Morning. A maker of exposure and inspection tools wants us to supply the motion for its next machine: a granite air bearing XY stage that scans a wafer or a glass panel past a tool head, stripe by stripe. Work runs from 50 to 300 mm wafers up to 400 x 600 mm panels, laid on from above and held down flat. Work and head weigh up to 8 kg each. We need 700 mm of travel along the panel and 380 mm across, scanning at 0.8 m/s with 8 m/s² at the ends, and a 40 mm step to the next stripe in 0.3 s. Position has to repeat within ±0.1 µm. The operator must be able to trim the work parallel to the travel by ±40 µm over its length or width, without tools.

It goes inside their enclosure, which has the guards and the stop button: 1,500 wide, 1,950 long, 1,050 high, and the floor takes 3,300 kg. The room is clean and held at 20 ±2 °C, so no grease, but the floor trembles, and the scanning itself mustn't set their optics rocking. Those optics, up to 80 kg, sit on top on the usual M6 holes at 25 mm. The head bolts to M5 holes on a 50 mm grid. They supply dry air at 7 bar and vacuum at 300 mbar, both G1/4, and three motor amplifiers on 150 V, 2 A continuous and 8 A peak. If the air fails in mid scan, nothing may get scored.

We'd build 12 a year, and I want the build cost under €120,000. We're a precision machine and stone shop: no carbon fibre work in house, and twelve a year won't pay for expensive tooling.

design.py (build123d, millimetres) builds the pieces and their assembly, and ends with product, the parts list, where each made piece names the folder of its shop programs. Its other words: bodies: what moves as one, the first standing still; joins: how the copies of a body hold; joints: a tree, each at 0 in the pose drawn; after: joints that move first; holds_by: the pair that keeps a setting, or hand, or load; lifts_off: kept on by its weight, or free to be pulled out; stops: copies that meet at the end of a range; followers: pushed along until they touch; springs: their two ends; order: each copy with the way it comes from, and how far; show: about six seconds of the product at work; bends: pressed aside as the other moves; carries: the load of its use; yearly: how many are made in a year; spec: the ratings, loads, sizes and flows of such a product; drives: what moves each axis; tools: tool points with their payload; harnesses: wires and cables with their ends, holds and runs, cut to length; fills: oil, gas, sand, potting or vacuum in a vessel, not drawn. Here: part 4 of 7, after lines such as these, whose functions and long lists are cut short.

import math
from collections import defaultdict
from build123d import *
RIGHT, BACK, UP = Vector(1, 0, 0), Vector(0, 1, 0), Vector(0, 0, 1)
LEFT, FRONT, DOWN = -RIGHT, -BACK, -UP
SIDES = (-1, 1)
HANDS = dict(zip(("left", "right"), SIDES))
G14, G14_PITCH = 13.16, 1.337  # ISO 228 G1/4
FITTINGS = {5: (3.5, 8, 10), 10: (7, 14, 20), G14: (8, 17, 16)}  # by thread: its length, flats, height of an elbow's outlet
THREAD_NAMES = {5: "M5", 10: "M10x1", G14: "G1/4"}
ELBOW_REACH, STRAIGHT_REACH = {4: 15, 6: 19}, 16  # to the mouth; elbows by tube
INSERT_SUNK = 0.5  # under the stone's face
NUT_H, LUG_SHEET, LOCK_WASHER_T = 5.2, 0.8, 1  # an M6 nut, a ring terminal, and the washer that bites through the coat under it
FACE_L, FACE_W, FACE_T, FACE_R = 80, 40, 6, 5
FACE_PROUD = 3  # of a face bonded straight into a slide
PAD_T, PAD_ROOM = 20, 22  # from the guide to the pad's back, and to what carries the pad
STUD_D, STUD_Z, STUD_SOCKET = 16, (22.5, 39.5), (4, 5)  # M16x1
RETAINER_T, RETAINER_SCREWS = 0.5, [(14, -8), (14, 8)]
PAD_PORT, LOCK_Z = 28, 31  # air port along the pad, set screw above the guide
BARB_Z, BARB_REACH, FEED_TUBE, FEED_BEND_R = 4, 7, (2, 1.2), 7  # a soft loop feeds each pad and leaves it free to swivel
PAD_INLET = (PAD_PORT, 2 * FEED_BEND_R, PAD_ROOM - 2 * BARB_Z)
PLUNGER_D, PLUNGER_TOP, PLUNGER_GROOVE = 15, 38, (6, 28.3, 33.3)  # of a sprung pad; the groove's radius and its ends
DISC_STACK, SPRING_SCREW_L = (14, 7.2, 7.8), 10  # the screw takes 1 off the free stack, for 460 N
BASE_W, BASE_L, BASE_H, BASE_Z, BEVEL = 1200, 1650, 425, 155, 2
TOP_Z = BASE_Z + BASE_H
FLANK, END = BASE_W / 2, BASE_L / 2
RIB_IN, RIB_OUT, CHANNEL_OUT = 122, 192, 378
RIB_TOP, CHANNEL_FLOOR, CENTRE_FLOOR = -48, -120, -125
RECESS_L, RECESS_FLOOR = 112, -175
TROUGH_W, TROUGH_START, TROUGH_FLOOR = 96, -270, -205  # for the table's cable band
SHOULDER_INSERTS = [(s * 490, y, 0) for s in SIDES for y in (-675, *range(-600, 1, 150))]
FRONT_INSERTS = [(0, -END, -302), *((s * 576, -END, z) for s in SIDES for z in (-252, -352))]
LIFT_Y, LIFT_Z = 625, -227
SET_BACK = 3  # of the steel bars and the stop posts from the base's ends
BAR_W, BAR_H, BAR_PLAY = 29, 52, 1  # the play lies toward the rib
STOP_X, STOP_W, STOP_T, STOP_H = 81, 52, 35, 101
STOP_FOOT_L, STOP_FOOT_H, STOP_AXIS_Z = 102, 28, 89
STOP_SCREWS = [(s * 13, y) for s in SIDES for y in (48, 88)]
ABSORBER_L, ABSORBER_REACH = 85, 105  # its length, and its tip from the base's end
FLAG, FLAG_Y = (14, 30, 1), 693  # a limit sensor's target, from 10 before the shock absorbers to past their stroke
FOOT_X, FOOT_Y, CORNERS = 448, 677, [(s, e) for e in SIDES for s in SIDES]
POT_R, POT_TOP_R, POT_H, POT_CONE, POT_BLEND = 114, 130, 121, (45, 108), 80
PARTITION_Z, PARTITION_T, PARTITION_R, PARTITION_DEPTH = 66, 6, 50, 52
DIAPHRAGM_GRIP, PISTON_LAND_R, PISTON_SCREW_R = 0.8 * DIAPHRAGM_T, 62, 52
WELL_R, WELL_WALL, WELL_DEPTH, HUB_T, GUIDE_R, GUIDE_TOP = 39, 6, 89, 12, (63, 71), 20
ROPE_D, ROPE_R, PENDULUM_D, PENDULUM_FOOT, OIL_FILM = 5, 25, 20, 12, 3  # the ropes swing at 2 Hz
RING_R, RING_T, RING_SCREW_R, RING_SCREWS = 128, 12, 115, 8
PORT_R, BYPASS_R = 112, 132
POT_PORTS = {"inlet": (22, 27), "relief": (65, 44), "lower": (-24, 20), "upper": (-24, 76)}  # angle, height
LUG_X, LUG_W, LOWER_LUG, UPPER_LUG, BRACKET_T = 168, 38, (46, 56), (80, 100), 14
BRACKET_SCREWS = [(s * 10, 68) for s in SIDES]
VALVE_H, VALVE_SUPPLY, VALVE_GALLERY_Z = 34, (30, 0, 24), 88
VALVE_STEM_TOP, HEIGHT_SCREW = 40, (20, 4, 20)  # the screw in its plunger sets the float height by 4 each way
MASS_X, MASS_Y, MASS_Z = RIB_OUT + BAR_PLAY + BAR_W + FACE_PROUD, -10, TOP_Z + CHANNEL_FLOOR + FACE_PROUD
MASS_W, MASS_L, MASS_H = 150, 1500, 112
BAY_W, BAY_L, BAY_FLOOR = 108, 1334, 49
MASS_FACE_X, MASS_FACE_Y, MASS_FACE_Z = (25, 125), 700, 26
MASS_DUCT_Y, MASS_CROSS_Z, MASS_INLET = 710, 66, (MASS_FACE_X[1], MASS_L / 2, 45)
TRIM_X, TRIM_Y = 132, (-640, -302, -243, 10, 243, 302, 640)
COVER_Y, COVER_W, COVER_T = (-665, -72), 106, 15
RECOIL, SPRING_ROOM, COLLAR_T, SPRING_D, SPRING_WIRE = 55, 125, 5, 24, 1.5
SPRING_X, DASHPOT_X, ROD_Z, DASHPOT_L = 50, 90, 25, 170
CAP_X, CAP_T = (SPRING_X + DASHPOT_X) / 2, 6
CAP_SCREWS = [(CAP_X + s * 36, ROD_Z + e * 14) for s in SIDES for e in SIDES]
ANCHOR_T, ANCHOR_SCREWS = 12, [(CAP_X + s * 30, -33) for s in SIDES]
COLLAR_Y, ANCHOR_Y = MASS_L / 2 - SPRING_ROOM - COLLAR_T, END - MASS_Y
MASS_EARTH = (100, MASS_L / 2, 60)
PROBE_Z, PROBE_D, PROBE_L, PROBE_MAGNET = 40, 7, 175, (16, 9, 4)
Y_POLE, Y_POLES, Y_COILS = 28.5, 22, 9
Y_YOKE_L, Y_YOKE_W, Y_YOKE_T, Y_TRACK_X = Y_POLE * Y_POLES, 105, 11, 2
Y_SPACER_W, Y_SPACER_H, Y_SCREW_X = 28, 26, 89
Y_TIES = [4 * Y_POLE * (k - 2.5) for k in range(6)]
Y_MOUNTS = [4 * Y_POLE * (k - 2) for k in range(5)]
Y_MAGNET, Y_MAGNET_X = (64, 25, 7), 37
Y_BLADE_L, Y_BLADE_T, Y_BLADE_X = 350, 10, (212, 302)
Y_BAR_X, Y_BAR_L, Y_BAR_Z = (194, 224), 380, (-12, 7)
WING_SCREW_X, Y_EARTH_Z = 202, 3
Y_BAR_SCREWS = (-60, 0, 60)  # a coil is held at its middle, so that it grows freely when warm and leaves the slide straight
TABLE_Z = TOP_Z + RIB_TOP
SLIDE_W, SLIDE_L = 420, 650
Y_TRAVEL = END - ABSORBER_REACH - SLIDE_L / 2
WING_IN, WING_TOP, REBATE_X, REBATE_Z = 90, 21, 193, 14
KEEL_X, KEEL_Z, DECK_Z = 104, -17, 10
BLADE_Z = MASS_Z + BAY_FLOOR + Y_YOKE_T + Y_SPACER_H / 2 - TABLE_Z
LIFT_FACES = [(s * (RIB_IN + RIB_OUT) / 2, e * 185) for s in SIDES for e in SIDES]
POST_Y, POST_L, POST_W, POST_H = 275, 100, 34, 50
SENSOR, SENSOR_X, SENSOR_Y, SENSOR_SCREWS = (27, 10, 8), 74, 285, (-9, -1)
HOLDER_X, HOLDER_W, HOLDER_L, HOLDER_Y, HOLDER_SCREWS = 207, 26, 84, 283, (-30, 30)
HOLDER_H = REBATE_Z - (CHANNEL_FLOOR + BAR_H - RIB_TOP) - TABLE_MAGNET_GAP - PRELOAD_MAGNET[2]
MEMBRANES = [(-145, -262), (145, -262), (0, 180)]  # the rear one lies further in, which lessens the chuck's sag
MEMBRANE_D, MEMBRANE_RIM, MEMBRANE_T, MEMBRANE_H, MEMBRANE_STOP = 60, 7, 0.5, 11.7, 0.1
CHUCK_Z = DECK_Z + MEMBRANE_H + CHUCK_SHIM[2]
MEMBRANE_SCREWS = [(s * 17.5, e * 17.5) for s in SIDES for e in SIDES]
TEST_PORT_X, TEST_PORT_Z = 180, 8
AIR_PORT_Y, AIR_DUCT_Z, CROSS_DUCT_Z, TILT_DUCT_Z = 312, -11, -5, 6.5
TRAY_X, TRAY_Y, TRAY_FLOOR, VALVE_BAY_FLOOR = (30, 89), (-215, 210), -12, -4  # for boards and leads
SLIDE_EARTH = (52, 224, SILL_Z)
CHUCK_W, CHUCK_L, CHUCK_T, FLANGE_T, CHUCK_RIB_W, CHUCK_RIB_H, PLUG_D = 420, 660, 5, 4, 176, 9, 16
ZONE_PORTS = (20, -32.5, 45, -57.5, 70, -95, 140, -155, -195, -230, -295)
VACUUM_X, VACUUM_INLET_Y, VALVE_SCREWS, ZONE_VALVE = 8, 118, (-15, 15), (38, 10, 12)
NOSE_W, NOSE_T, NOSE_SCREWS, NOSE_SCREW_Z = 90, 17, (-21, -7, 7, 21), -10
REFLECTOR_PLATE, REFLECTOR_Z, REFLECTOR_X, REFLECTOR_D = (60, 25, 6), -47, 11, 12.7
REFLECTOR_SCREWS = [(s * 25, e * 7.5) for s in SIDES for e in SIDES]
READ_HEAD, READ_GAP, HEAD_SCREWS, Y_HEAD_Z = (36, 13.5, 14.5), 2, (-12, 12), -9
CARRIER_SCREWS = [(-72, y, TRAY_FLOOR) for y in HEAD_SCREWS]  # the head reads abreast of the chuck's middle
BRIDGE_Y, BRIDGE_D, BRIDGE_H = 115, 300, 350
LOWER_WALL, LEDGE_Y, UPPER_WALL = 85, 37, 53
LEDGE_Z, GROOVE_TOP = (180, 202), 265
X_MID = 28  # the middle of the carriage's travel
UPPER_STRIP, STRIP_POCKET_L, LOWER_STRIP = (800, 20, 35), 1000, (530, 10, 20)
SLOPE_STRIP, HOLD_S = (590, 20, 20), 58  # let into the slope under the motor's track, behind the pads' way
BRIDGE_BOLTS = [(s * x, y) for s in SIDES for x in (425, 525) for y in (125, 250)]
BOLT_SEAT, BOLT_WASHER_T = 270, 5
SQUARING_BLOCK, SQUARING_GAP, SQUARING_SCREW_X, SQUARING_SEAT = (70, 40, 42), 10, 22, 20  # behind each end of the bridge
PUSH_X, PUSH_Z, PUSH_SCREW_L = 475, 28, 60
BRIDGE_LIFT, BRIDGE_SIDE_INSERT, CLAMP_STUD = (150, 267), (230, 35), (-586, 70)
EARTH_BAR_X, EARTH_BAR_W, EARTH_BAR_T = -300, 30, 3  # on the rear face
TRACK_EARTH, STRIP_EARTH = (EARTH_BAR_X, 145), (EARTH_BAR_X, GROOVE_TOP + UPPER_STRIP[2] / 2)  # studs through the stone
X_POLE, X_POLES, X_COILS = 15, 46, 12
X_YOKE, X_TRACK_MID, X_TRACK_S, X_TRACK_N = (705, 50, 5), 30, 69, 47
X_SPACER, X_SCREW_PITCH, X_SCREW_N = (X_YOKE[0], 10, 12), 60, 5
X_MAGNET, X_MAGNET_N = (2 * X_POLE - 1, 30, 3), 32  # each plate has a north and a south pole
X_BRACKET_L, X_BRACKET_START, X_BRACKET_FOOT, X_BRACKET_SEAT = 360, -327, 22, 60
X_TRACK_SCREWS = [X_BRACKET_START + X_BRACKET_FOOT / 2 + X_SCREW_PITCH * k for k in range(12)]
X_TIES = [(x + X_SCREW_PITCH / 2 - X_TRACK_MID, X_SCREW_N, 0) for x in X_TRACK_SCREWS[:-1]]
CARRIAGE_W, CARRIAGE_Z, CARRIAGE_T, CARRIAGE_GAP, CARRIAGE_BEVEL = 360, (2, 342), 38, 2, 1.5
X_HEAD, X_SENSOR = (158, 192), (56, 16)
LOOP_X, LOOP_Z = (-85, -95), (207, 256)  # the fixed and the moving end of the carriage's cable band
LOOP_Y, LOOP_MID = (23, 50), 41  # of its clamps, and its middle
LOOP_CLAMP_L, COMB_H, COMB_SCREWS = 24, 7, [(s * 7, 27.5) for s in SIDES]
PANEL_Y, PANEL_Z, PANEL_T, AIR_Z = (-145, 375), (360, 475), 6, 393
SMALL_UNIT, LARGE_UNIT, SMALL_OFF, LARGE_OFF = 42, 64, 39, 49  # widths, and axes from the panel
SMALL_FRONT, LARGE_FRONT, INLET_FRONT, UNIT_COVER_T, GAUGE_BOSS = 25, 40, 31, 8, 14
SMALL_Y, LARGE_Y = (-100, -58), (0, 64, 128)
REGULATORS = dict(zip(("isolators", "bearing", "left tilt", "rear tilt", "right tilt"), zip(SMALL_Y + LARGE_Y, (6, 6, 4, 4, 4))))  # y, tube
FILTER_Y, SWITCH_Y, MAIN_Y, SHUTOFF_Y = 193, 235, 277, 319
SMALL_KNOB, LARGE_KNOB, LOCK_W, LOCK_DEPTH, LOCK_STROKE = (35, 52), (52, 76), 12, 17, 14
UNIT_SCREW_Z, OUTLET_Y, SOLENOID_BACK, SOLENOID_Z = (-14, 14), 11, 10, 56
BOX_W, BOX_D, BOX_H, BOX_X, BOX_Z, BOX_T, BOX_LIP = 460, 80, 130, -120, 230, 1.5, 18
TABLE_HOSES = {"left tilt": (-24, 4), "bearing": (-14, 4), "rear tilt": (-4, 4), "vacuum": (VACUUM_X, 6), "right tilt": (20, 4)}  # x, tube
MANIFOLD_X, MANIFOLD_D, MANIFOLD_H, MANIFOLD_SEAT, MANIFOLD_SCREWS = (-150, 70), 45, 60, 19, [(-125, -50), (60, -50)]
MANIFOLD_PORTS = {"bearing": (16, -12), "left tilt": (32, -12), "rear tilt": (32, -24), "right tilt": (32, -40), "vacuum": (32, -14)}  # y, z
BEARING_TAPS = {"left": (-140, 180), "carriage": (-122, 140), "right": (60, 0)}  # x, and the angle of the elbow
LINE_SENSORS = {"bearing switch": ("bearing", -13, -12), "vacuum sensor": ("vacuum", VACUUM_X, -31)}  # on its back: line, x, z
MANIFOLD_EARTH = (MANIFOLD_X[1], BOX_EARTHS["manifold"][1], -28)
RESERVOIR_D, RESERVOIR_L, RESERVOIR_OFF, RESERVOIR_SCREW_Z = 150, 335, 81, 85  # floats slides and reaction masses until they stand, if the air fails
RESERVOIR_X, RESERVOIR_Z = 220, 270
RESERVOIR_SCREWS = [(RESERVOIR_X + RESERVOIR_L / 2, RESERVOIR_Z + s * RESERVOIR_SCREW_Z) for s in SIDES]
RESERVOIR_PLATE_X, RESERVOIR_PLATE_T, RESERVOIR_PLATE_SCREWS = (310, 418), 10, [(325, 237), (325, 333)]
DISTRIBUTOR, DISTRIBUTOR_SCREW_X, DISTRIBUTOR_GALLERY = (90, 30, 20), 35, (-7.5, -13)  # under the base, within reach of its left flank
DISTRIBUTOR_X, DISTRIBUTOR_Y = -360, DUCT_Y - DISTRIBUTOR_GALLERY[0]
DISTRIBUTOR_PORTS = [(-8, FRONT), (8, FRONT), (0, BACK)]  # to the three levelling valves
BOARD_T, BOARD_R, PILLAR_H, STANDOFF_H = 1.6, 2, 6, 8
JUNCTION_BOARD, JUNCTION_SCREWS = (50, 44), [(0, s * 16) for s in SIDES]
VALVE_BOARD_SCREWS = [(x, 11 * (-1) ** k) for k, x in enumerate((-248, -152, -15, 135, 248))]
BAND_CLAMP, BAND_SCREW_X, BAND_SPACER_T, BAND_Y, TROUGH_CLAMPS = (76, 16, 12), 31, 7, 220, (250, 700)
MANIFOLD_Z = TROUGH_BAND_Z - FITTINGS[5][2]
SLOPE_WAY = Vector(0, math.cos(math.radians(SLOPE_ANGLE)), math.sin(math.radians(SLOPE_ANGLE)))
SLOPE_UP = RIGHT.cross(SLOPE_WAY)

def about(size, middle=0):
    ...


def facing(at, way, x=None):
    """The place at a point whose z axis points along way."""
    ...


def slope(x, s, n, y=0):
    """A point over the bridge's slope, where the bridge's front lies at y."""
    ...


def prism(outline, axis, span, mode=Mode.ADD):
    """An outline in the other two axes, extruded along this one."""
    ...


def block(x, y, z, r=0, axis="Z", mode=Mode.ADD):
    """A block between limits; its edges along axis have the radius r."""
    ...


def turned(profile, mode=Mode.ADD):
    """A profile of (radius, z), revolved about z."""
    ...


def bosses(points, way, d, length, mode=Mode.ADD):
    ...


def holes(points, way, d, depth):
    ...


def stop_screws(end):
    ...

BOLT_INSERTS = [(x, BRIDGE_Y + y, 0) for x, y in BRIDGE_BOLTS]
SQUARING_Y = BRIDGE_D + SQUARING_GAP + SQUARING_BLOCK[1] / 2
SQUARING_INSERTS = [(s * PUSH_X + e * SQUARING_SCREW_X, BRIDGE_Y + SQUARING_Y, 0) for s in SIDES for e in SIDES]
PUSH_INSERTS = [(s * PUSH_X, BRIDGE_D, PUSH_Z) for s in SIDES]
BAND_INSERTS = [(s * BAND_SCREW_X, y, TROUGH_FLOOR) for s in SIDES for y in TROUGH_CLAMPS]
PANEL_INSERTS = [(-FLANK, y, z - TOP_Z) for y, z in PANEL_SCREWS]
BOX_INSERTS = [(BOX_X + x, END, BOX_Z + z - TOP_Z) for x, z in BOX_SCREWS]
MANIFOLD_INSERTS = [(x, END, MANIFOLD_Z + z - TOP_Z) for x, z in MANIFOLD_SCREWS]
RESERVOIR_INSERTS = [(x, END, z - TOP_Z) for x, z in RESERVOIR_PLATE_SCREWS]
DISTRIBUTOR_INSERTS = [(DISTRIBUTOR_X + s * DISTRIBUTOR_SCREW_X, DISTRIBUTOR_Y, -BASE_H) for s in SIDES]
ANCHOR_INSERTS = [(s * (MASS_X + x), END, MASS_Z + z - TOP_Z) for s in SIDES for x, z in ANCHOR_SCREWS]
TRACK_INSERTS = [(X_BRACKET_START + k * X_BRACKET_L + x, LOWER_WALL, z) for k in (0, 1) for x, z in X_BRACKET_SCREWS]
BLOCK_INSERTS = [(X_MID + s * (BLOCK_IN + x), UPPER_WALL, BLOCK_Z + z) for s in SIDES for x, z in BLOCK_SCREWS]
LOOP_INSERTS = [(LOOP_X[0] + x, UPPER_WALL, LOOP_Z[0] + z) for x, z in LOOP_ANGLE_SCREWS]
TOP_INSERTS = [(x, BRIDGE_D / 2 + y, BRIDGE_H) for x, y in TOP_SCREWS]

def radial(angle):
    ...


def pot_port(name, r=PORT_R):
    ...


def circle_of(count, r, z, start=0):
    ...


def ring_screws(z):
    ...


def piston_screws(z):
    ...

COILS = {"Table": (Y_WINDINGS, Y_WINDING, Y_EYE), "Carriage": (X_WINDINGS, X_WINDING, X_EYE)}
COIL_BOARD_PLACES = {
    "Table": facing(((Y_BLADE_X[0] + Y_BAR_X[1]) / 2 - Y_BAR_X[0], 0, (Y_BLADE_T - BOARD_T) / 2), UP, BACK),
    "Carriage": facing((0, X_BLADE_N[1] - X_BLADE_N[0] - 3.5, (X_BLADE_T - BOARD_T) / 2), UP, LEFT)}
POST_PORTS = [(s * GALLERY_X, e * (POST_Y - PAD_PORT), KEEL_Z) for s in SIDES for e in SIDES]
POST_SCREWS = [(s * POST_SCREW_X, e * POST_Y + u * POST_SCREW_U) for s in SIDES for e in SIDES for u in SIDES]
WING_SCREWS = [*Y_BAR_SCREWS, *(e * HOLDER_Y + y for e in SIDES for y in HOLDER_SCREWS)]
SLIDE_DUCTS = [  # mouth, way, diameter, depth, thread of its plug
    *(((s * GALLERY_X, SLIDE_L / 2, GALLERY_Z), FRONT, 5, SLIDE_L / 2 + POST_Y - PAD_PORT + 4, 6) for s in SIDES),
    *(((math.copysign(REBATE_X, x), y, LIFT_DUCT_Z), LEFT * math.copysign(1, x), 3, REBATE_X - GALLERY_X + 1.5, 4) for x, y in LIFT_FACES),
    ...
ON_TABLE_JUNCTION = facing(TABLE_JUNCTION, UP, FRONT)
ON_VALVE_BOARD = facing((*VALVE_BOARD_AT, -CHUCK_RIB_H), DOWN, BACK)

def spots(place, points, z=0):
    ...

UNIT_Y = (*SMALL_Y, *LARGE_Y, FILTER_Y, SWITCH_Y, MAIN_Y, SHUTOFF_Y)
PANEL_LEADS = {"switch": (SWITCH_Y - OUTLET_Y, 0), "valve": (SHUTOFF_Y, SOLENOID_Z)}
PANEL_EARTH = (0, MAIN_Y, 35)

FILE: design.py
def make_knob_lock(d, height):
    """Drawn out, it locks the knob and takes a padlock."""
    with BuildPart() as lock:
        block((-d / 2 - LOCK_STROKE, 0), about(LOCK_W), (height - LOCK_DEPTH, height + 1), 3, "Y")
        holes([(-d / 2 - 6, -LOCK_W / 2, height - 9)], BACK, 6, LOCK_W)
    return lock.part


def make_gauge(d, length, case):
    """The middle of its scale lies toward x."""
    r, dial = d / 2, length - 1.5
    with BuildPart() as gauge:
        turned([(0, -7), (5, -7), (5, length - case), (r - 2, length - case), (r, length - case + 2), (r, length - 1),
                (r - 1, length), (r - 2, length), (r - 2, dial), (0, dial)])
        block(about(14), about(14), (0, length - case))
        with Locations((0, 0, dial)), PolarLocations(0.68 * r, 11, -135, 270, endpoint=True):
            Box(0.16 * r, 0.6, 0.6, mode=Mode.SUBTRACT)
        prism([(-0.2 * r, -0.8), (0.55 * r, -0.2), (0.55 * r, 0.2), (-0.2 * r, 0.8)], "Z", (dial, dial + 0.6))
        bosses([(0, 0, dial)], UP, 0.2 * r, 1)
    return gauge.part


# ======== Where each copy goes, in the order of assembly

PLACES, JOINS, SPRINGS, STOPS, ORDER, HARNESSES = defaultdict(list), [], [], [], [], []
TRESTLES = []  # the steps in which the base gets its inserts and its underside's plumbing, before it is set on the isolators
BRIDGE_TRESTLES = []  # those in which the bridge gets all that is bonded to it, before it is craned onto the base
PORTS = {}  # where a line ends: the copy, and its mouth and the way out in that copy's frame
# Black and plated cap screws are of class 12.9, bright screws of A2-70. Those that plug a duct are set in thread sealant,
# and all threads on the slides, the reaction masses and their rods in threadlocker.
SCREW_KINDS = {"Cap screw": "ISO4762", "Black cap screw": "ISO4762", "Plated cap screw": "ISO4762",
               "Button screw": "ISO7380", "Black button screw": "ISO7380",
               "Countersunk screw": "ISO10642", "Black countersunk screw": "ISO10642",
               "Set screw": "ISO4026", "Black set screw": "ISO4026", "Stud": "ROD"}
ON_BASE, ON_TABLE, ON_BRIDGE = Pos(0, 0, TOP_Z), Pos(0, 0, TABLE_Z), Pos(0, BRIDGE_Y, TOP_Z)
ON_CARRIAGE, ON_BOX = ON_BRIDGE * Pos(0, -CARRIAGE_GAP, 0), Pos(BOX_X, END, BOX_Z)


def names(piece):
    return [f"{piece}-{k + 1}" for k in range(len(PLACES[piece]))]


def place_of(copy):
    piece, _, number = copy.rpartition("-")
    return PLACES[piece][int(number) - 1]


def way_in(frame, way):
    return ((frame * Pos(way)).position - frame.position).normalized()


def listed(vector, digits):
    return [round(v, digits) for v in vector]

class Bench:
    """A run of assembly steps, with places and ways given in one module's frame."""

    def __init__(self, frame, steps=None):
        self.frame, self.steps, self.copies = frame, [] if steps is None else steps, []

    def step(self, put, way, travel, **more):
        way = {"from": listed(way_in(self.frame, way), 5), "travel": travel} if way else {}
        self.steps.append({"put": put, **way, **more})

    def name(self, piece, place):
        PLACES[piece].append(self.frame * place)
        self.copies.append(f"{piece}-{len(PLACES[piece])}")
        return self.copies[-1]

    def put(self, piece, places, way=None, travel=60, join=None, **more):
        new = [self.name(piece, place) for place in places]
        self.step(new, way, travel, **more)
        JOINS.extend([name, *join] for name in new if join)
        return new

    def unit(self, parts, way, travel=60):
        """The fixed and the moving part of a bought unit."""
        new = [self.name(piece, place) for piece, place in parts]
        self.step(new, way, travel)
        return new

    def one(self, piece, place=Location(), way=None, travel=60, join=None, **more):
        return self.put(piece, [place], way, travel, join, **more)[0]

    def stand(self, piece, points, out, travel=40, join=None, x=None):
        """Copies that come in along their own z axis."""
        return self.put(piece, [facing(point, out, x) for point in points], out, travel, join)

    def screw(self, piece, points, out, travel=10):
        return self.stand(piece, points, out, int(piece.rpartition("x")[2]) + travel)

    def bring(self, name, other, way=None, travel=0, **more):
        self.steps.append({"group": name, "steps": other.steps})
        self.copies += other.copies
        self.step([f"@{name}"], way, travel, **more)

    def elbow(self, port, thread, tube, point, out, toward):
        copy, = self.stand(f"Elbow {THREAD_NAMES[thread]} for tube {tube}", [point], out, x=toward)
        PORTS[port] = copy, (ELBOW_REACH[tube], 0, FITTINGS[thread][2]), RIGHT

    def fitting(self, port, tube, point, out, piece=None):
        PORTS[port] = *self.stand(piece or f"Fitting M5 for tube {tube}", [point], out), UP * STRAIGHT_REACH, UP

    def earth_screw(self, port, point, out, toward):
        self.stand("Lock washer M4", [point], out, 20)
        PORTS[port] = *self.stand("Button screw M4x8", [Vector(point) + out * LOCK_WASHER_T], out, 20, x=toward), Vector(), RIGHT

    def board(self, piece, place, screws):
        """On pillars."""
        up = Plane(place).z_dir
        self.stand("Board pillar", spots(place, screws), up)
        board = self.one(piece, place * Pos(0, 0, PILLAR_H), up, 40)
        self.screw("Cap screw M3x6", spots(place, screws, PILLAR_H + BOARD_T), up, 25)
        return board


def fit_pad(bench, place, open_side, test_port=True, pivot="Ball stud"):
    """Its tube is brought in from the open side."""
    pad, plane = Bench(bench.frame * place), Plane(place)
    body = pad.one("Pad body")
    pad.one("Porous face", way=DOWN, join=(body, "glue"))
    stud = pad.one(pivot, way=UP)
    pad.one("Pad retainer", Pos(0, 0, PAD_T), RIGHT)
    pad.screw("Cap screw M3x6", [(u, v, PAD_T + RETAINER_T) for u, v in RETAINER_SCREWS], UP)
    pad.stand("Pad test port" if test_port else "Set screw M5x5", [(-PAD_PORT, 0, PAD_T)], UP)
    barbs = [*pad.stand("Barbed elbow", [PAD_INLET], UP, x=RIGHT),
             *bench.stand("Barbed elbow", spots(place, [(PAD_PORT, 0)], PAD_ROOM), -plane.z_dir, x=plane.x_dir)]
    bench.bring(f"pad on {stud}", pad, -plane.z_dir, 50)
    path = [listed(way_in(bench.frame, way) * travel, 3) for way, travel in ((plane.x_dir, 5), (open_side, 50))]
    tube = bench.one("Feed tube", place * Pos(PAD_PORT, 0, PAD_ROOM - BARB_Z), path=path)
    JOINS.extend([tube, barb, "press"] for barb in barbs)


def fit_side_pad(side, end):
    """The left pads are the table's datum. The right ones are sprung, so the slide can grow without closing the films;
    with their screws backed off they draw in by 0.8, and the slide passes between the ribs."""
    post = Bench(ON_TABLE * facing((side * RIB_IN, end * POST_Y, KEEL_Z - POST_H / 2), LEFT * side, FRONT * end))
    post.one("Pad post" if side < 0 else "Sprung pad post")
    fit_pad(post, Location(), BACK, False, "Ball stud" if side < 0 else "Ball plunger")
    if side > 0:
        post.screw("Set screw M4x10", [(-PLUNGER_GROOVE[0] - 10.2, 0, LOCK_Z)], LEFT, POST_L / 2)
        post.stand("Disc spring stack", [UP * PLUNGER_TOP], UP)
        post.stand("Spring screw", [UP * (PLUNGER_TOP + DISC_STACK[2] + SPRING_SCREW_L)], UP)
    return post


def cast_coil(bench, bar, axis, place):
    card, sensed = place * COIL_BOARD_PLACES[axis], Bench(bench.frame)
    board = sensed.one(f"{axis} coil board", card)
    coils = sensed.put(f"{axis} winding", [place * Pos(point) for point in COILS[axis][0]], Plane(card).z_dir)
    chain = sensed.one(f"{axis} thermistor chain", card, Plane(card).z_dir, 30, (board, "solder"))
    bench.bring(f"windings on {board}", sensed, Plane(card).x_dir, 400)
    potting = bench.one(f"{axis} coil potting", place, join=(bar, "glue"), in_place="poured")
    JOINS.extend([coil, potting, "overmould"] for coil in (*coils, board, chain))


def pot_terminals(bench, axis, out):
    """Once the leads are soldered on; they leave the board toward out."""
    board = names(f"{axis} coil board")[-1]
    place = bench.frame.inverse() * place_of(board) * facing(UP * BOARD_T * (out == UP), -out, RIGHT)
    JOINS.append([board, bench.one(f"{axis} terminal potting", place, in_place="poured"), "overmould"])


def fit_piston(frame):
    """The piston with its pendulum. Gives the bench, and the diaphragm with its ply."""
    bench, pendulum, hub = Bench(frame), Bench(frame), DIAPHRAGM_GRIP + HUB_T
    disc = pendulum.one("Piston disc", Pos(0, 0, DIAPHRAGM_GRIP))
    pendulum.one("Pendulum post", Pos(0, 0, OIL_FILM - WELL_DEPTH), DOWN)
    pendulum.stand("Pendulum rope", circle_of(3, ROPE_R, hub), UP, 110, (disc, "rests"))
    bench.one("Isolator piston")
    moulding = Bench(frame)
    ply = moulding.one("Diaphragm ply")
    moulding.one("Diaphragm", join=(ply, "overmould"), in_place="poured")
    bench.bring(f"rubber on {ply}", moulding, UP, 60)
    bench.bring(f"pendulum on {disc}", pendulum, UP, 110)
    bench.screw("Cap screw M6x16", piston_screws(hub - 6.5), UP)
    return bench, moulding.copies


def fit_isolators():
    """Gives the copies that stand on the floor."""
    floor, floating = Bench(Location(), ORDER), []
    for k, (side, end) in enumerate(CORNERS, 1):
        pot = Bench(Pos(side * FOOT_X, end * FOOT_Y, 0) * Rot(0, 0, 90 + side * 90))
        housing = pot.one("Isolator housing")
        pot.one("Isolator partition", Pos(0, 0, PARTITION_Z), UP, 120, (housing, "glue"))
        piston, diaphragm = fit_piston(pot.frame * Pos(0, 0, POT_H))
        pot.bring(f"piston of {housing}", piston, UP, 110)
        floating += [copy for copy in piston.copies if copy not in diaphragm]
        pot.one("Clamp ring", Pos(0, 0, POT_H), UP)
        pot.screw("Countersunk screw M6x25", ring_screws(POT_H + RING_T), UP, 20)
        floating.append(pot.one("Support plate", Pos(0, 0, POT_H), UP))
        floating += pot.screw("Cap screw M10x20", [(0, 0, BASE_Z)], UP, 20)
        angle, gallery = POT_PORTS["inlet"][0], Vector(PORT_R, 0, VALVE_GALLERY_Z)
        if end > 0:  # a hose links the rear pair, which shares one valve
            pot.elbow(f"isolator {k}", 10, 6, pot_port("inlet"), radial(angle), UP)
        else:
            pot.stand("Gauge port elbow", [pot_port("inlet")], radial(angle), x=radial(angle - 90))
        for piece, port, x in (("Relief valve", "relief", UP), ("Elbow M10x1 for tube 6", "lower", UP), ("Damping throttle", "upper", DOWN)):
            fitting, = pot.stand(piece, [pot_port(port)], radial(POT_PORTS[port][0]), x=x)
        # The tube is pushed into both collets before the throttle's banjo bolt goes in
        pot.one("Bypass tube", Pos(pot_port("lower", BYPASS_R) + UP * 9), join=(fitting, "clamp"), in_place="threaded")
        if (side, end) == (1, 1):
            pot.screw("Set screw M6x6", [gallery + LEFT * 0.5], RIGHT)
        else:
            pot.stand("O-ring 8x1.5", [gallery + RIGHT * 0.6], RIGHT)
            pot.one("Valve bracket", Pos(PORT_R, 0, 0), RIGHT)
            pot.screw("Cap screw M5x25", [(PORT_R + BRACKET_T, y, z) for y, z in BRACKET_SCREWS], RIGHT)
            seat = Pos(LUG_X, 0, UPPER_LUG[1])
            floating.append(pot.unit([("Levelling valve", seat), ("Valve plunger", seat)], UP)[1])
            feeler = Bench(pot.frame * seat)
            screw = feeler.one("Height screw", Pos(0, 0, BASE_Z - UPPER_LUG[1] - HEIGHT_SCREW[1]))
            feeler.one("Nut M5", Pos(0, 0, VALVE_STEM_TOP), DOWN)
            pot.bring(f"nut on {screw}", feeler, UP, 40)
            floating += feeler.copies
        floor.bring(f"isolator in {housing}", pot, UP, 200)
    return [copy for copy in floor.copies if copy not in floating]


def fit_base():
    bench = Bench(ON_BASE, TRESTLES)
    base = bench.one("Base")
    JOINS.extend([base, plate, "rests"] for plate in names("Support plate"))
    for kind, points, out in (
            ("Insert M12", SHOULDER_INSERTS + BOLT_INSERTS, UP), ("Insert M6", BAND_INSERTS, UP),
            ("Insert M8", stop_screws(-1) + stop_screws(1) + SQUARING_INSERTS, UP),
            ("Insert M6", FRONT_INSERTS, FRONT), ("Insert M6", PANEL_INSERTS, LEFT),
            ("Insert M6", BOX_INSERTS + MANIFOLD_INSERTS + RESERVOIR_INSERTS, BACK), ("Insert M8", ANCHOR_INSERTS, BACK),
            *(("Base lifting insert", [(s * FLANK, e * LIFT_Y, LIFT_Z) for e in SIDES], RIGHT * s) for s in SIDES)):
        bench.stand(kind, points, out, 250, (base, "glue"))
    bench.stand("Insert M6", DISTRIBUTOR_INSERTS, DOWN, 40, (base, "glue"))
    bench.put("Limit flag", [Pos(s * SENSOR_X, s * FLAG_Y, CENTRE_FLOOR) for s in SIDES], UP, 150, (base, "glue"))
    Bench(ON_BASE, ORDER).bring("base", bench, UP, 200)


def fit_manifolds():
    frame = Pos(0, END, MANIFOLD_Z)
    bench, site = Bench(frame), Bench(frame, ORDER)
    bench.one("Manifold")
    for line, (y, z) in MANIFOLD_PORTS.items():
        x, tube = TABLE_HOSES[line]
        bench.elbow(f"{line} out", 5, tube, (x, y, 0), UP, FRONT)
        if line == "vacuum":
            bench.elbow("vacuum inlet", G14, 6, (x, MANIFOLD_D, z), BACK, UP)
        else:
            bench.fitting(f"{line} in", REGULATORS[line][1], (MANIFOLD_X[0], y, z), LEFT, "Non-return fitting" if line == "bearing" else None)
    for slide, (x, angle) in BEARING_TAPS.items():
        bench.elbow(f"{slide} air out", 5, 4, (x, MANIFOLD_PORTS["bearing"][0], 0), UP, radial(angle))
    bench.fitting("reserve", 6, (MANIFOLD_X[1], *MANIFOLD_PORTS["bearing"]), RIGHT)
    for sensor, (_, x, z) in LINE_SENSORS.items():
        bench.stand(sensor.capitalize(), [(x, MANIFOLD_D, z)], BACK, x=DOWN)
    bench.earth_screw("manifold body", MANIFOLD_EARTH, RIGHT, DOWN)
    site.bring("manifold", bench, BACK, 60)
    site.screw("Black cap screw M6x40", [(x, MANIFOLD_D - MANIFOLD_SEAT, z) for x, z in MANIFOLD_SCREWS], BACK, 25)

    site, seat = Bench(ON_BASE, ORDER), END + RESERVOIR_PLATE_T
    port = (RESERVOIR_X, seat + RESERVOIR_OFF, RESERVOIR_Z - TOP_Z)
    site.one("Reservoir plate", Pos(0, END, -TOP_Z), BACK)
    site.screw("Countersunk screw M6x25", [(x, seat, z) for x, _, z in RESERVOIR_INSERTS], BACK)
    site.one("Air reservoir", facing(port, RIGHT, BACK), BACK)
    site.screw("Button screw M6x12", [(x, seat + 3, z - TOP_Z) for x, z in RESERVOIR_SCREWS], BACK)
    site.elbow("reservoir", G14, 6, port, LEFT, UP)

    frame, (w, length, h), (y, z) = Pos(DISTRIBUTOR_X, DISTRIBUTOR_Y, BASE_Z), DISTRIBUTOR, DISTRIBUTOR_GALLERY
    bench, site = Bench(frame), Bench(frame, TRESTLES)
    bench.one("Distributor")
    bench.fitting("isolators in", 6, (-w / 2, y, z), LEFT)
    for k, (x, way) in enumerate(DISTRIBUTOR_PORTS, 1):
        bench.fitting(f"branch {k}", 6, (x, way.Y * length / 2, z), way)
    site.bring("distributor", bench, DOWN, 40)
    site.screw("Cap screw M6x30", [(s * DISTRIBUTOR_SCREW_X, 0, -h) for s in SIDES], DOWN)


def fit_air_panel():
    air, knobs = Bench(Pos(-FLANK, 0, AIR_Z)), []
    air.one("Air panel")
    small, large = -PANEL_T - SMALL_OFF, -PANEL_T - LARGE_OFF
    row = {**dict.fromkeys(SMALL_Y, ("Small regulator", small, "Small knob", 40)),
           **dict.fromkeys(LARGE_Y, ("Precision regulator", large, "Large knob", 90)),
           FILTER_Y: ("Fine filter", small, None, 0), SWITCH_Y: ("Pressure switch", small, None, 0),
           MAIN_Y: ("Filter regulator", small, "Filter regulator knob", 37), SHUTOFF_Y: ("Shut-off valve", small, None, 0)}
    links = {SMALL_Y[-1]: ("Short air set link", SMALL_UNIT), LARGE_Y[-1]: ("Long air set link", LARGE_UNIT)}
    for y, (piece, x, knob, z) in row.items():
        if knob:
            knobs.append((*air.unit([(piece, Pos(x, y, 0)), (knob, Pos(x, y, z)), (f"{knob} lock", Pos(x, y, z))], BACK), (x - FLANK, y, AIR_Z + z)))
        else:
            air.one(piece, Pos(x, y, 0), BACK)
        if y in links:
            air.stand(links[y][0], [(small, y + links[y][1] / 2, 0)], BACK)
    air.screw("Countersunk screw M4x12", [(0, y, z) for y in UNIT_Y for z in UNIT_SCREW_Z], RIGHT)
    air.stand("Air set end plate", [(small, SMALL_Y[0] - SMALL_UNIT / 2, 0)], FRONT, x=RIGHT)
    for piece, x, places in (("Gauge", small - SMALL_FRONT, SMALL_Y), ("Gauge", large - LARGE_FRONT, LARGE_Y),
                             ("Small gauge", small - INLET_FRONT, [SWITCH_Y])):
        air.stand(piece, [(x - GAUGE_BOSS, y, 0) for y in places], LEFT, x=UP)
    for line, (y, tube) in REGULATORS.items():
        air.fitting(f"{line} regulator", tube, (-PANEL_T, y + OUTLET_Y, 0), RIGHT)
    air.screw("Set screw M5x5", [(0.5 - PANEL_T, SWITCH_Y + OUTLET_Y, 0)], RIGHT)
    air.put("Grommet", [facing((0, *at), LEFT) for at in PANEL_LEADS.values()], RIGHT, 15, ("Air panel-1", "press"))
    air.earth_screw("air panel", PANEL_EARTH, RIGHT, FRONT)
    air.elbow("air inlet", G14, 6, (small, SHUTOFF_Y + SMALL_UNIT / 2, 0), BACK, DOWN)
    pipe_isolators()
    wire_air_panel()
    side = Bench(ON_BASE, ORDER)
    side.bring("air panel", air, LEFT, 60)
    side.screw("Cap screw M6x20", [(x - PANEL_T, y, z) for x, y, z in PANEL_INSERTS], LEFT)
    return knobs


def fit_reaction_mass(side, hand):
    """Gives the copies that recoil, and those of the coil, which goes in on shims inside its track."""
    def at(x, y, z):
        return Vector(side * x, y, z)

    frame, out = Pos(side * MASS_X, MASS_Y, MASS_Z), RIGHT * side
    bar, site = Bench(frame), Bench(frame, ORDER)
    mass = bar.one(f"Reaction mass {hand}")
    for end in SIDES:
        y = end * MASS_FACE_Y
        bar.put("Porous face", [facing(at(x, y, -FACE_PROUD), UP, BACK) for x in MASS_FACE_X], DOWN, 20, (mass, "glue"))
        for x, way in ((-FACE_PROUD, out), (MASS_W + FACE_PROUD, -out)):
            bar.one("Porous face", facing(at(x, y, MASS_FACE_Z), way, BACK), -way, 20, (mass, "glue"))
    bar.screw("Cap screw M12x16", [at(x, e * MASS_DUCT_Y, MASS_H - 12.5) for x in MASS_FACE_X for e in SIDES], UP, 20)
    bar.screw("Set screw M6x6", [at(MASS_W - 0.5, e * MASS_DUCT_Y, MASS_CROSS_Z) for e in SIDES], out)
    bar.elbow(f"{hand} mass air", G14, 4, at(*MASS_INLET), BACK, UP)
    bar.earth_screw(f"{hand} mass earth", at(*MASS_EARTH), BACK, UP)
    cartridge = Bench(frame * facing(at(SPRING_X, COLLAR_Y, ROD_Z), BACK))
    rod = cartridge.one("Centring rod")
    collar = cartridge.one("Spring collar", way=DOWN)
    sleeves = [cartridge.one("Stop sleeve", Pos(0, 0, z), way, 300, (core, "glue"))
               for z, way, core in ((RECOIL - SPRING_ROOM, DOWN, collar), (COLLAR_T, UP, rod))]
    for z, way in ((0, DOWN), (COLLAR_T, UP)):
        ends = [tuple((cartridge.frame * Pos(UP * z + way * length)).position) for length in (0, SPRING_ROOM)]
        spring = cartridge.one("Centring spring", facing(UP * z, way), way, 300)
        SPRINGS.append({"copy": spring, "from": ["frame", ends[0]], "to": [f"{hand} mass", ends[1]]})
    bar.bring(f"{hand} springs", cartridge, BACK, 300)
    dashpot, dashpot_rod = bar.unit([("Dashpot", facing(at(DASHPOT_X, MASS_L / 2 - DASHPOT_L, ROD_Z), BACK)),
                                     ("Dashpot rod", facing(at(DASHPOT_X, ANCHOR_Y, ROD_Z), BACK))], BACK, DASHPOT_L + 20)
    JOINS.append([dashpot, mass, "glue"])
    cap = bar.one("Spring cap", facing(at(CAP_X, MASS_L / 2, ROD_Z), BACK, LEFT), BACK, 130)
    bar.stand("Sensor magnet", [at(CAP_X, MASS_L / 2 + CAP_T - PROBE_MAGNET[2], PROBE_Z)], BACK, join=(cap, "glue"))
    bar.screw("Cap screw M5x12", [at(x, MASS_L / 2 + CAP_T, z) for x, z in CAP_SCREWS], BACK)
    site.bring(f"{hand} reaction mass", bar, path=[listed(-out * 15, 1), listed(UP * 150, 1)])
    Bench(ON_BASE, ORDER).one("Preload bar", Pos(at(RIB_OUT + BAR_PLAY + BAR_W / 2, 0, CHANNEL_FLOOR)), join=("Base-1", "glue"),
                              path=[listed(-out * BAR_PLAY / 2, 1), listed(UP * 150, 1)])
    site.screw("Cap screw M8x12", [at(TRIM_X, y, MASS_H - 8.5) for y in TRIM_Y], UP, 20)
    STOPS.extend({"joint": f"{hand} recoil", "at": way * RECOIL, "between": [copy, sleeve]}
                 for way, copy, sleeve in zip((1, -1), (mass, cap), sleeves))

    low, high = BAY_FLOOR + Y_YOKE_T, BAY_FLOOR + Y_YOKE_T + Y_SPACER_H
    motor = Bench(frame)
    for end in SIDES:
        track = Bench(frame * Pos(at(Y_TRACK_X, end * Y_YOKE_L / 2, 0)))
        spacer = track.one("Table track spacer", facing(UP * low, UP, out))
        for z, way in ((low, DOWN), (high, UP)):
            row = Bench(track.frame * facing(UP * z, way, out))
            yoke = row.one("Table track yoke")
            poles = [(Y_MAGNET_X, (k - (Y_POLES - 1) / 2) * Y_POLE, 0) for k in range(Y_POLES)]  # north and south in turn
            row.stand("Table motor magnet", poles, DOWN, 20, (yoke, "glue"), RIGHT)
            track.bring(f"magnets on {yoke}", row, way, 30)
        for z, way in ((low, DOWN), (high, UP)):
            track.screw("Cap screw M6x40", spots(facing(UP * z, way, out), [(Y_SCREW_X, y) for y in Y_TIES[::2]], Y_YOKE_T - 6.5), way)
        motor.bring(f"track on {spacer}", track, BACK, 40)
    coil = Bench(ON_TABLE * facing(at(Y_BAR_X[0], 0, BLADE_Z), UP, out))
    blade = facing(DOWN * side * Y_BLADE_T / 2, UP * side, RIGHT)  # turned over on the left, so that both have their leads at the rear
    coil_bar = coil.one("Table coil bar")
    cast_coil(coil, coil_bar, "Table", blade)
    coil.one("Heat break", Pos(WING_SCREW_X - Y_BAR_X[0], 0, Y_BAR_Z[1]), UP, 20, (coil_bar, "glue"))
    coil.earth_screw(f"{hand} coil earth", (WING_SCREW_X - Y_BAR_X[0], side * Y_BAR_L / 2, Y_EARTH_Z), BACK * side, DOWN)
    pot_terminals(coil, "Table", DOWN * side)
    motor.bring(f"{hand} coil", coil, -out, 100)
    site.bring(f"{hand} motor", motor, UP, 100)
    top, x = high + Y_YOKE_T, Y_TRACK_X + Y_SCREW_X
    site.screw("Cap screw M6x55", [at(x, y + Y_YOKE_L / 2, top - 6.5) for y in Y_MOUNTS], UP)
    site.one(f"Track cover {hand}", Pos(0, 0, top), UP)
    site.screw("Cap screw M6x70", [at(x, y - Y_YOKE_L / 2, top + COVER_T - 6.5) for y in Y_MOUNTS], UP)
    recoiling = [copy for copy in site.copies if copy not in (*cartridge.copies, dashpot_rod, *coil.copies)]

    site.one("Anchor plate", Pos(at(CAP_X, ANCHOR_Y, 0)), BACK)
    site.screw("Cap screw M8x30", [at(x, ANCHOR_Y + ANCHOR_T, z) for x, z in ANCHOR_SCREWS], BACK)
    site.stand("Nut M6", [at(x, ANCHOR_Y + ANCHOR_T, ROD_Z) for x in (SPRING_X, DASHPOT_X)], BACK)
    sensor, = site.stand("Recoil sensor", [at(CAP_X, ANCHOR_Y + ANCHOR_T, PROBE_Z)], BACK, PROBE_L + 30, x=out)
    return recoiling + wire_reaction_mass(hand, side, sensor), coil.copies


def fit_head(bench, carrier, place, seat, way):
    unit, out = Bench(bench.frame), Plane(seat).z_dir
    unit.one(carrier, place)
    head = unit.one("Read head", seat, out, 20)
    unit.screw("Cap screw M3x16", spots(seat, [(x, 0) for x in HEAD_SCREWS], READ_HEAD[2] - 4.5), out)
    bench.bring(f"carrier with {head}", unit, way, 60)


def fit_table():
    bench, site = Bench(ON_TABLE), Bench(ON_TABLE, ORDER)
    slide = bench.one("Table slide")
    for x, y in LIFT_FACES:  # a ring of soft silicone tacks each to its pip, and keeps the bedding out of the air hole
        lift = Bench(ON_TABLE * facing((x, y, 0), UP, BACK))
        face = lift.one("Porous face")
        JOINS.append([lift.one("Face backing", Pos(0, 0, FACE_T), UP, 20, (face, "glue")), slide, "glue"])
        bench.bring(f"backing on {face}", lift, DOWN, 40)
    for mouth, way, _, _, plug in SLIDE_DUCTS:
        bench.screw(f"Set screw M{plug}x{plug}", [Vector(mouth) + way * 0.5], -way)
    bench.stand("O-ring 4x1.5", [Vector(port) + UP * 0.6 for port in POST_PORTS], DOWN)
    posts = [fit_side_pad(side, end) for side in SIDES for end in SIDES]
    for post in posts:
        bench.bring(f"side pad on {post.copies[0]}", post, DOWN, 40)
    under = KEEL_Z - POST_H
    bench.screw("Black cap screw M6x55", [(x, y, under + 6.5) for x, y in POST_SCREWS], DOWN)
    bench.screw("Set screw M4x4", [(x, y, under + 0.5) for x, y, _ in POST_PORTS], DOWN)
    for side in SIDES:
        bench.stand("Limit sensor", [(side * SENSOR_X, side * SENSOR_Y, under)], DOWN, x=BACK * side)
        bench.screw("Cap screw M3x10", [(side * SENSOR_X, side * (SENSOR_Y + u), under - SENSOR[2] + 3.5) for u in SENSOR_SCREWS], DOWN)
    for line, (x, tube) in TABLE_HOSES.items():
        bench.elbow(f"table {line}", 5, tube, (x, AIR_PORT_Y, KEEL_Z), DOWN, FRONT)
    fit_head(bench, "Head carrier", Pos(-KEEL_X, 0, KEEL_Z), facing((-KEEL_X, 0, Y_HEAD_Z), LEFT, BACK), DOWN)
    bench.screw("Black cap screw M4x12", CARRIER_SCREWS, UP)
    bench.board("Junction board", ON_TABLE_JUNCTION, JUNCTION_SCREWS)
    bench.earth_screw("slide earth", SLIDE_EARTH, UP, BACK)
    wire_table_sensors(bench)
    bench.stand("Band spacer", [(0, BAND_Y, KEEL_Z)], DOWN, x=RIGHT)
    bench.stand("Band clamp", [(0, BAND_Y, KEEL_Z - BAND_SPACER_T)], DOWN, x=RIGHT)
    bench.screw("Cap screw M6x30", [(s * BAND_SCREW_X, BAND_Y, KEEL_Z - BAND_SPACER_T - BAND_CLAMP[2]) for s in SIDES], DOWN)
    bench.one("Nose bracket", Pos(0, -SLIDE_L / 2, 0), FRONT)
    bench.screw("Black cap screw M4x12", [(x, -SLIDE_L / 2 - 4, NOSE_SCREW_Z) for x in NOSE_SCREWS], FRONT)
    nose = -SLIDE_L / 2 - NOSE_T
    plate, = bench.stand("Reflector plate", [(0, nose, REFLECTOR_Z)], FRONT, x=RIGHT)
    bench.screw("Cap screw M3x8", [(x, nose - 3, REFLECTOR_Z + z) for x, z in REFLECTOR_SCREWS], FRONT)
    bench.stand("Retroreflector", [(s * REFLECTOR_X, nose, REFLECTOR_Z) for s in SIDES], FRONT, join=(plate, "glue"))
    bench.stand("O-ring 36x1.5", [(x, y, DECK_Z + 0.6) for x, y in MEMBRANES], UP)
    bench.put("Tilt membrane", [Pos(x, y, DECK_Z) for x, y in MEMBRANES], UP)
    bench.screw("Cap screw M4x14", [(x + u, y + v, DECK_Z + MEMBRANE_RIM) for x, y in MEMBRANES for u, v in MEMBRANE_SCREWS], UP)
    bench.stand("Vacuum bellows", [(VACUUM_X, VACUUM_INLET_Y, VALVE_BAY_FLOOR)], UP)
    trough = Bench(ON_BASE, ORDER)
    trough.put("Band clamp", [Pos(0, y, TROUGH_FLOOR) for y in TROUGH_CLAMPS], UP, 220)
    trough.screw("Cap screw M6x20", [(x, y, z + BAND_CLAMP[2]) for x, y, z in BAND_INSERTS], UP)
    Bench(ON_TABLE, ORDER).one("Table scale", facing((-RIB_IN, 0, Y_HEAD_Z), RIGHT, BACK), RIGHT, 60, ("Base-1", "glue"))
    site.bring("slide", bench, FRONT, END + SLIDE_L)
    site.screw("Countersunk screw M5x20", [(s * WING_SCREW_X, y, WING_TOP) for s in SIDES for y in Y_BAR_SCREWS], UP)
    for side in SIDES:
        for end in SIDES:
            preload = Bench(ON_TABLE * facing((side * HOLDER_X, end * HOLDER_Y, REBATE_Z), UP, RIGHT * side))
            holder = preload.one("Magnet holder")
            preload.stand("Preload magnet", [(0, e * 21, -HOLDER_H) for e in SIDES], DOWN, 20, (holder, "glue"), BACK)
            site.bring(f"magnets on {holder}", preload, BACK * end, END - HOLDER_Y + HOLDER_L)
    site.screw("Countersunk screw M5x16", [(s * WING_SCREW_X, y, WING_TOP) for s in SIDES for y in WING_SCREWS if y not in Y_BAR_SCREWS], UP)
    for side in SIDES:
        site.stand("Test port elbow", [(side * TEST_PORT_X, -SLIDE_L / 2, TEST_PORT_Z)], FRONT, x=RIGHT * side)
    for end in SIDES:  # the left studs are set with the slide afloat, and then locked
        site.screw("Set screw M4x10", [(LOCK_Z - RIB_IN, end * (POST_Y + STUD_D / 2 + 10), KEEL_Z - POST_H / 2)], BACK * end, POST_L / 2)
    # The slide now bears its magnets and side springs, and a weight stands in for the chuck; the air is off while the bedding cures.
    for (x, y), backing in zip(LIFT_FACES, names("Face backing")):
        JOINS.append([site.one("Face bedding", Pos(x, y, 0), join=(slide, "glue"), in_place="poured"), backing, "glue"])
    for hand, side in HANDS.items():
        wire_table_motor(site, hand, side)
    wire_band(site)

    chuck = Bench(ON_TABLE * Pos(0, 0, CHUCK_Z))
    body = chuck.one("Chuck body")
    chuck.one("Chuck plate", Pos(0, 0, FLANGE_T), UP, join=(body, "glue"))
    chuck.screw("Black set screw M6x6", [(VACUUM_X, 6.5 - CHUCK_L / 2, -3)], FRONT)
    chuck.stand("Zone valve", [(0, y, -CHUCK_RIB_H) for y in ZONE_PORTS], DOWN, x=RIGHT)
    chuck.screw("Cap screw M2x12", [(x, y, 4.5 - CHUCK_RIB_H - ZONE_VALVE[2]) for y in ZONE_PORTS for x in VALVE_SCREWS], DOWN)
    chuck.board("Valve board", ON_VALVE_BOARD, VALVE_BOARD_SCREWS)
    wire_zone_valves(chuck)
    wire_valve_bus(site)
    site.stand("Chuck shim", [(x, y, DECK_Z + MEMBRANE_H) for x, y in MEMBRANES], UP)
    site.bring("chuck", chuck, UP, 60)
    seats = [(x, y, CHUCK_Z + FLANGE_T) for x, y in MEMBRANES]
    site.screw("Countersunk screw M4x10", seats, UP)
    site.stand("Chuck plug", seats, UP, join=(body, "rests"))
    return site.copies

def fit_table_stops():
    for end in SIDES:
        for side in SIDES:
            stop = Bench(ON_BASE * Pos(side * STOP_X, end * (END - SET_BACK), RECESS_FLOOR) * Rot(0, 0, 90 + end * 90), ORDER)
            stop.one("Stop post", way=UP, travel=200)
            stop.screw("Cap screw M8x30", [(x, y, STOP_FOOT_H - 9) for x, y in STOP_SCREWS], UP)
            absorber, = stop.stand("Shock absorber", [(0, ABSORBER_REACH - SET_BACK, STOP_AXIS_Z)], BACK)
            stop.stand("Lock nut M12x1", [(0, STOP_T, STOP_AXIS_Z)], BACK, 90, x=RIGHT)
        STOPS.append({"joint": "y axis", "at": end * Y_TRAVEL, "between": [names("Sprung pad post")[end > 0], absorber]})


def fit_bridge():
    stone, bench = Bench(ON_BRIDGE, BRIDGE_TRESTLES), Bench(ON_BRIDGE, ORDER)
    bridge = stone.one("Bridge")
    for kind, points, out in (
            ("Insert M6", TRACK_INSERTS + LOOP_INSERTS, FRONT), ("Insert M8", BLOCK_INSERTS, FRONT), ("Insert M6", TOP_INSERTS, UP),
            ("Insert M6", [(CLAMP_STUD[0], BRIDGE_D, CLAMP_STUD[1]), *PUSH_INSERTS], BACK),
            *((kind, [(s * FLANK, *at)], RIGHT * s) for s in SIDES
              for kind, at in (("Bridge lifting insert", BRIDGE_LIFT), ("Insert M6", BRIDGE_SIDE_INSERT)))):
        stone.stand(kind, points, out, 120, (bridge, "glue"))
    stone.one("Upper preload strip", Pos(X_MID, 0, GROOVE_TOP), FRONT, join=(bridge, "glue"))
    stone.one("Lower preload strip", Pos(X_MID, 0, 0), FRONT, join=(bridge, "glue"))
    stone.stand("Slope preload strip", [slope(X_MID, HOLD_S - SLOPE_STRIP[1] / 2, -SLOPE_STRIP[2])], SLOPE_UP, 40, (bridge, "glue"), RIGHT)
    stone.stand("Carriage scale", [(X_MID + X_HEAD[0], LEDGE_Y, X_HEAD[1])], FRONT, 60, (bridge, "glue"), RIGHT)
    bench.bring("bridge", stone, UP, 100)  # it hangs from a spreader on two M12 swivel rings in its lifting inserts
    bench.put("Squaring block", [Pos(s * PUSH_X, SQUARING_Y, 0) for s in SIDES], UP)
    bench.screw("Black cap screw M8x35", [(x, SQUARING_Y, SQUARING_SEAT) for x, _, _ in SQUARING_INSERTS], UP, 40)
    bench.stand("Push screw", [(x, y - INSERT_SUNK + PUSH_SCREW_L, z) for x, y, z in PUSH_INSERTS], BACK, PUSH_SCREW_L + 10)
    bench.stand("Lock nut M12x1", [(x, SQUARING_Y + SQUARING_BLOCK[1] / 2, z) for x, _, z in PUSH_INSERTS], BACK, x=RIGHT)
    bench.stand("Washer M12", [(x, y, BOLT_SEAT) for x, y in BRIDGE_BOLTS], UP, 100)
    bench.screw("Cap screw M12x300", [(x, y, BOLT_SEAT + BOLT_WASHER_T) for x, y in BRIDGE_BOLTS], UP, 100)
    bench.screw("Stud M6x50", [(CLAMP_STUD[0], BRIDGE_D + 36, CLAMP_STUD[1])], BACK)  # takes a clamp for the lines of the user's tool
    bench.stand("Nut M6", [(CLAMP_STUD[0], BRIDGE_D - INSERT_SUNK, CLAMP_STUD[1])], BACK, 50)
    for k in (0, 1):
        bench.one("Track bracket", Pos(X_BRACKET_START + k * X_BRACKET_L, 0, 0), FRONT, 100)
    bench.screw("Black cap screw M6x40", [(x, X_BRACKET_SEAT, z) for x, _, z in TRACK_INSERTS], FRONT, 60)
    (x, z), seat = TRACK_EARTH, BRIDGE_D + EARTH_BAR_T
    bench.screw("Stud M6x250", [(x, LOWER_WALL - 12 + 250, z)], BACK)
    bench.screw("Stud M6x305", [(x, UPPER_STRIP[1] - 10 + 305, STRIP_EARTH[1])], BACK)
    bench.one("Earth bar", Pos(x, BRIDGE_D, 0), BACK)
    bench.stand("Nut M6", [(x, seat, z), (x, seat, STRIP_EARTH[1])], BACK)
    PORTS["track stud"] = *bench.stand("Nut M6", [(x, seat + NUT_H + LUG_SHEET, z)], BACK, x=LEFT), DOWN * LUG_SHEET, RIGHT
    track = Bench(ON_BRIDGE * facing(slope(X_TRACK_MID, X_TRACK_S, X_TRACK_N), -SLOPE_WAY, RIGHT))
    near, far = X_YOKE[2], X_YOKE[2] + X_SPACER[2]
    track.one("Carriage track spacer", Pos(0, 0, near))
    for piece, z, face, way in (("Carriage track back yoke", 0, near, DOWN), ("Carriage track yoke", far, far, UP)):
        row = Bench(track.frame)
        yoke = row.one(piece, Pos(0, 0, z))
        pairs = [((k + 1 - X_POLES / 2) * X_POLE, X_MAGNET_N, face) for k in range(0, X_POLES, 2)]
        row.stand("Carriage motor magnet", pairs, -way, 20, (yoke, "glue"), RIGHT)
        track.bring(f"magnets on {yoke}", row, way, 30)
    track.screw("Black countersunk screw M3x20", X_TIES, DOWN)
    bench.bring("carriage track", track, -SLOPE_WAY, 60)
    bench.screw("Black button screw M4x30", [slope(x, X_TRACK_S - near - far, X_TRACK_N + X_SCREW_N) for x in X_TRACK_SCREWS], -SLOPE_WAY)
    wire_bridge(bench)
    bench.one("Loop angle", Pos(LOOP_X[0], 0, LOOP_Z[0]), FRONT, 80)
    bench.screw("Button screw M6x12", [(x, LOOP_Y[1], z) for x, _, z in LOOP_INSERTS], FRONT)
    fit_comb(bench, Pos(LOOP_X[0], 0, LOOP_Z[0]), FRONT)


def fit_comb(bench, place, way):
    bench.one("Loop comb", place, way, 80)
    bench.screw("Cap screw M3x8", spots(place, COMB_SCREWS, COMB_H - 3.5), UP)
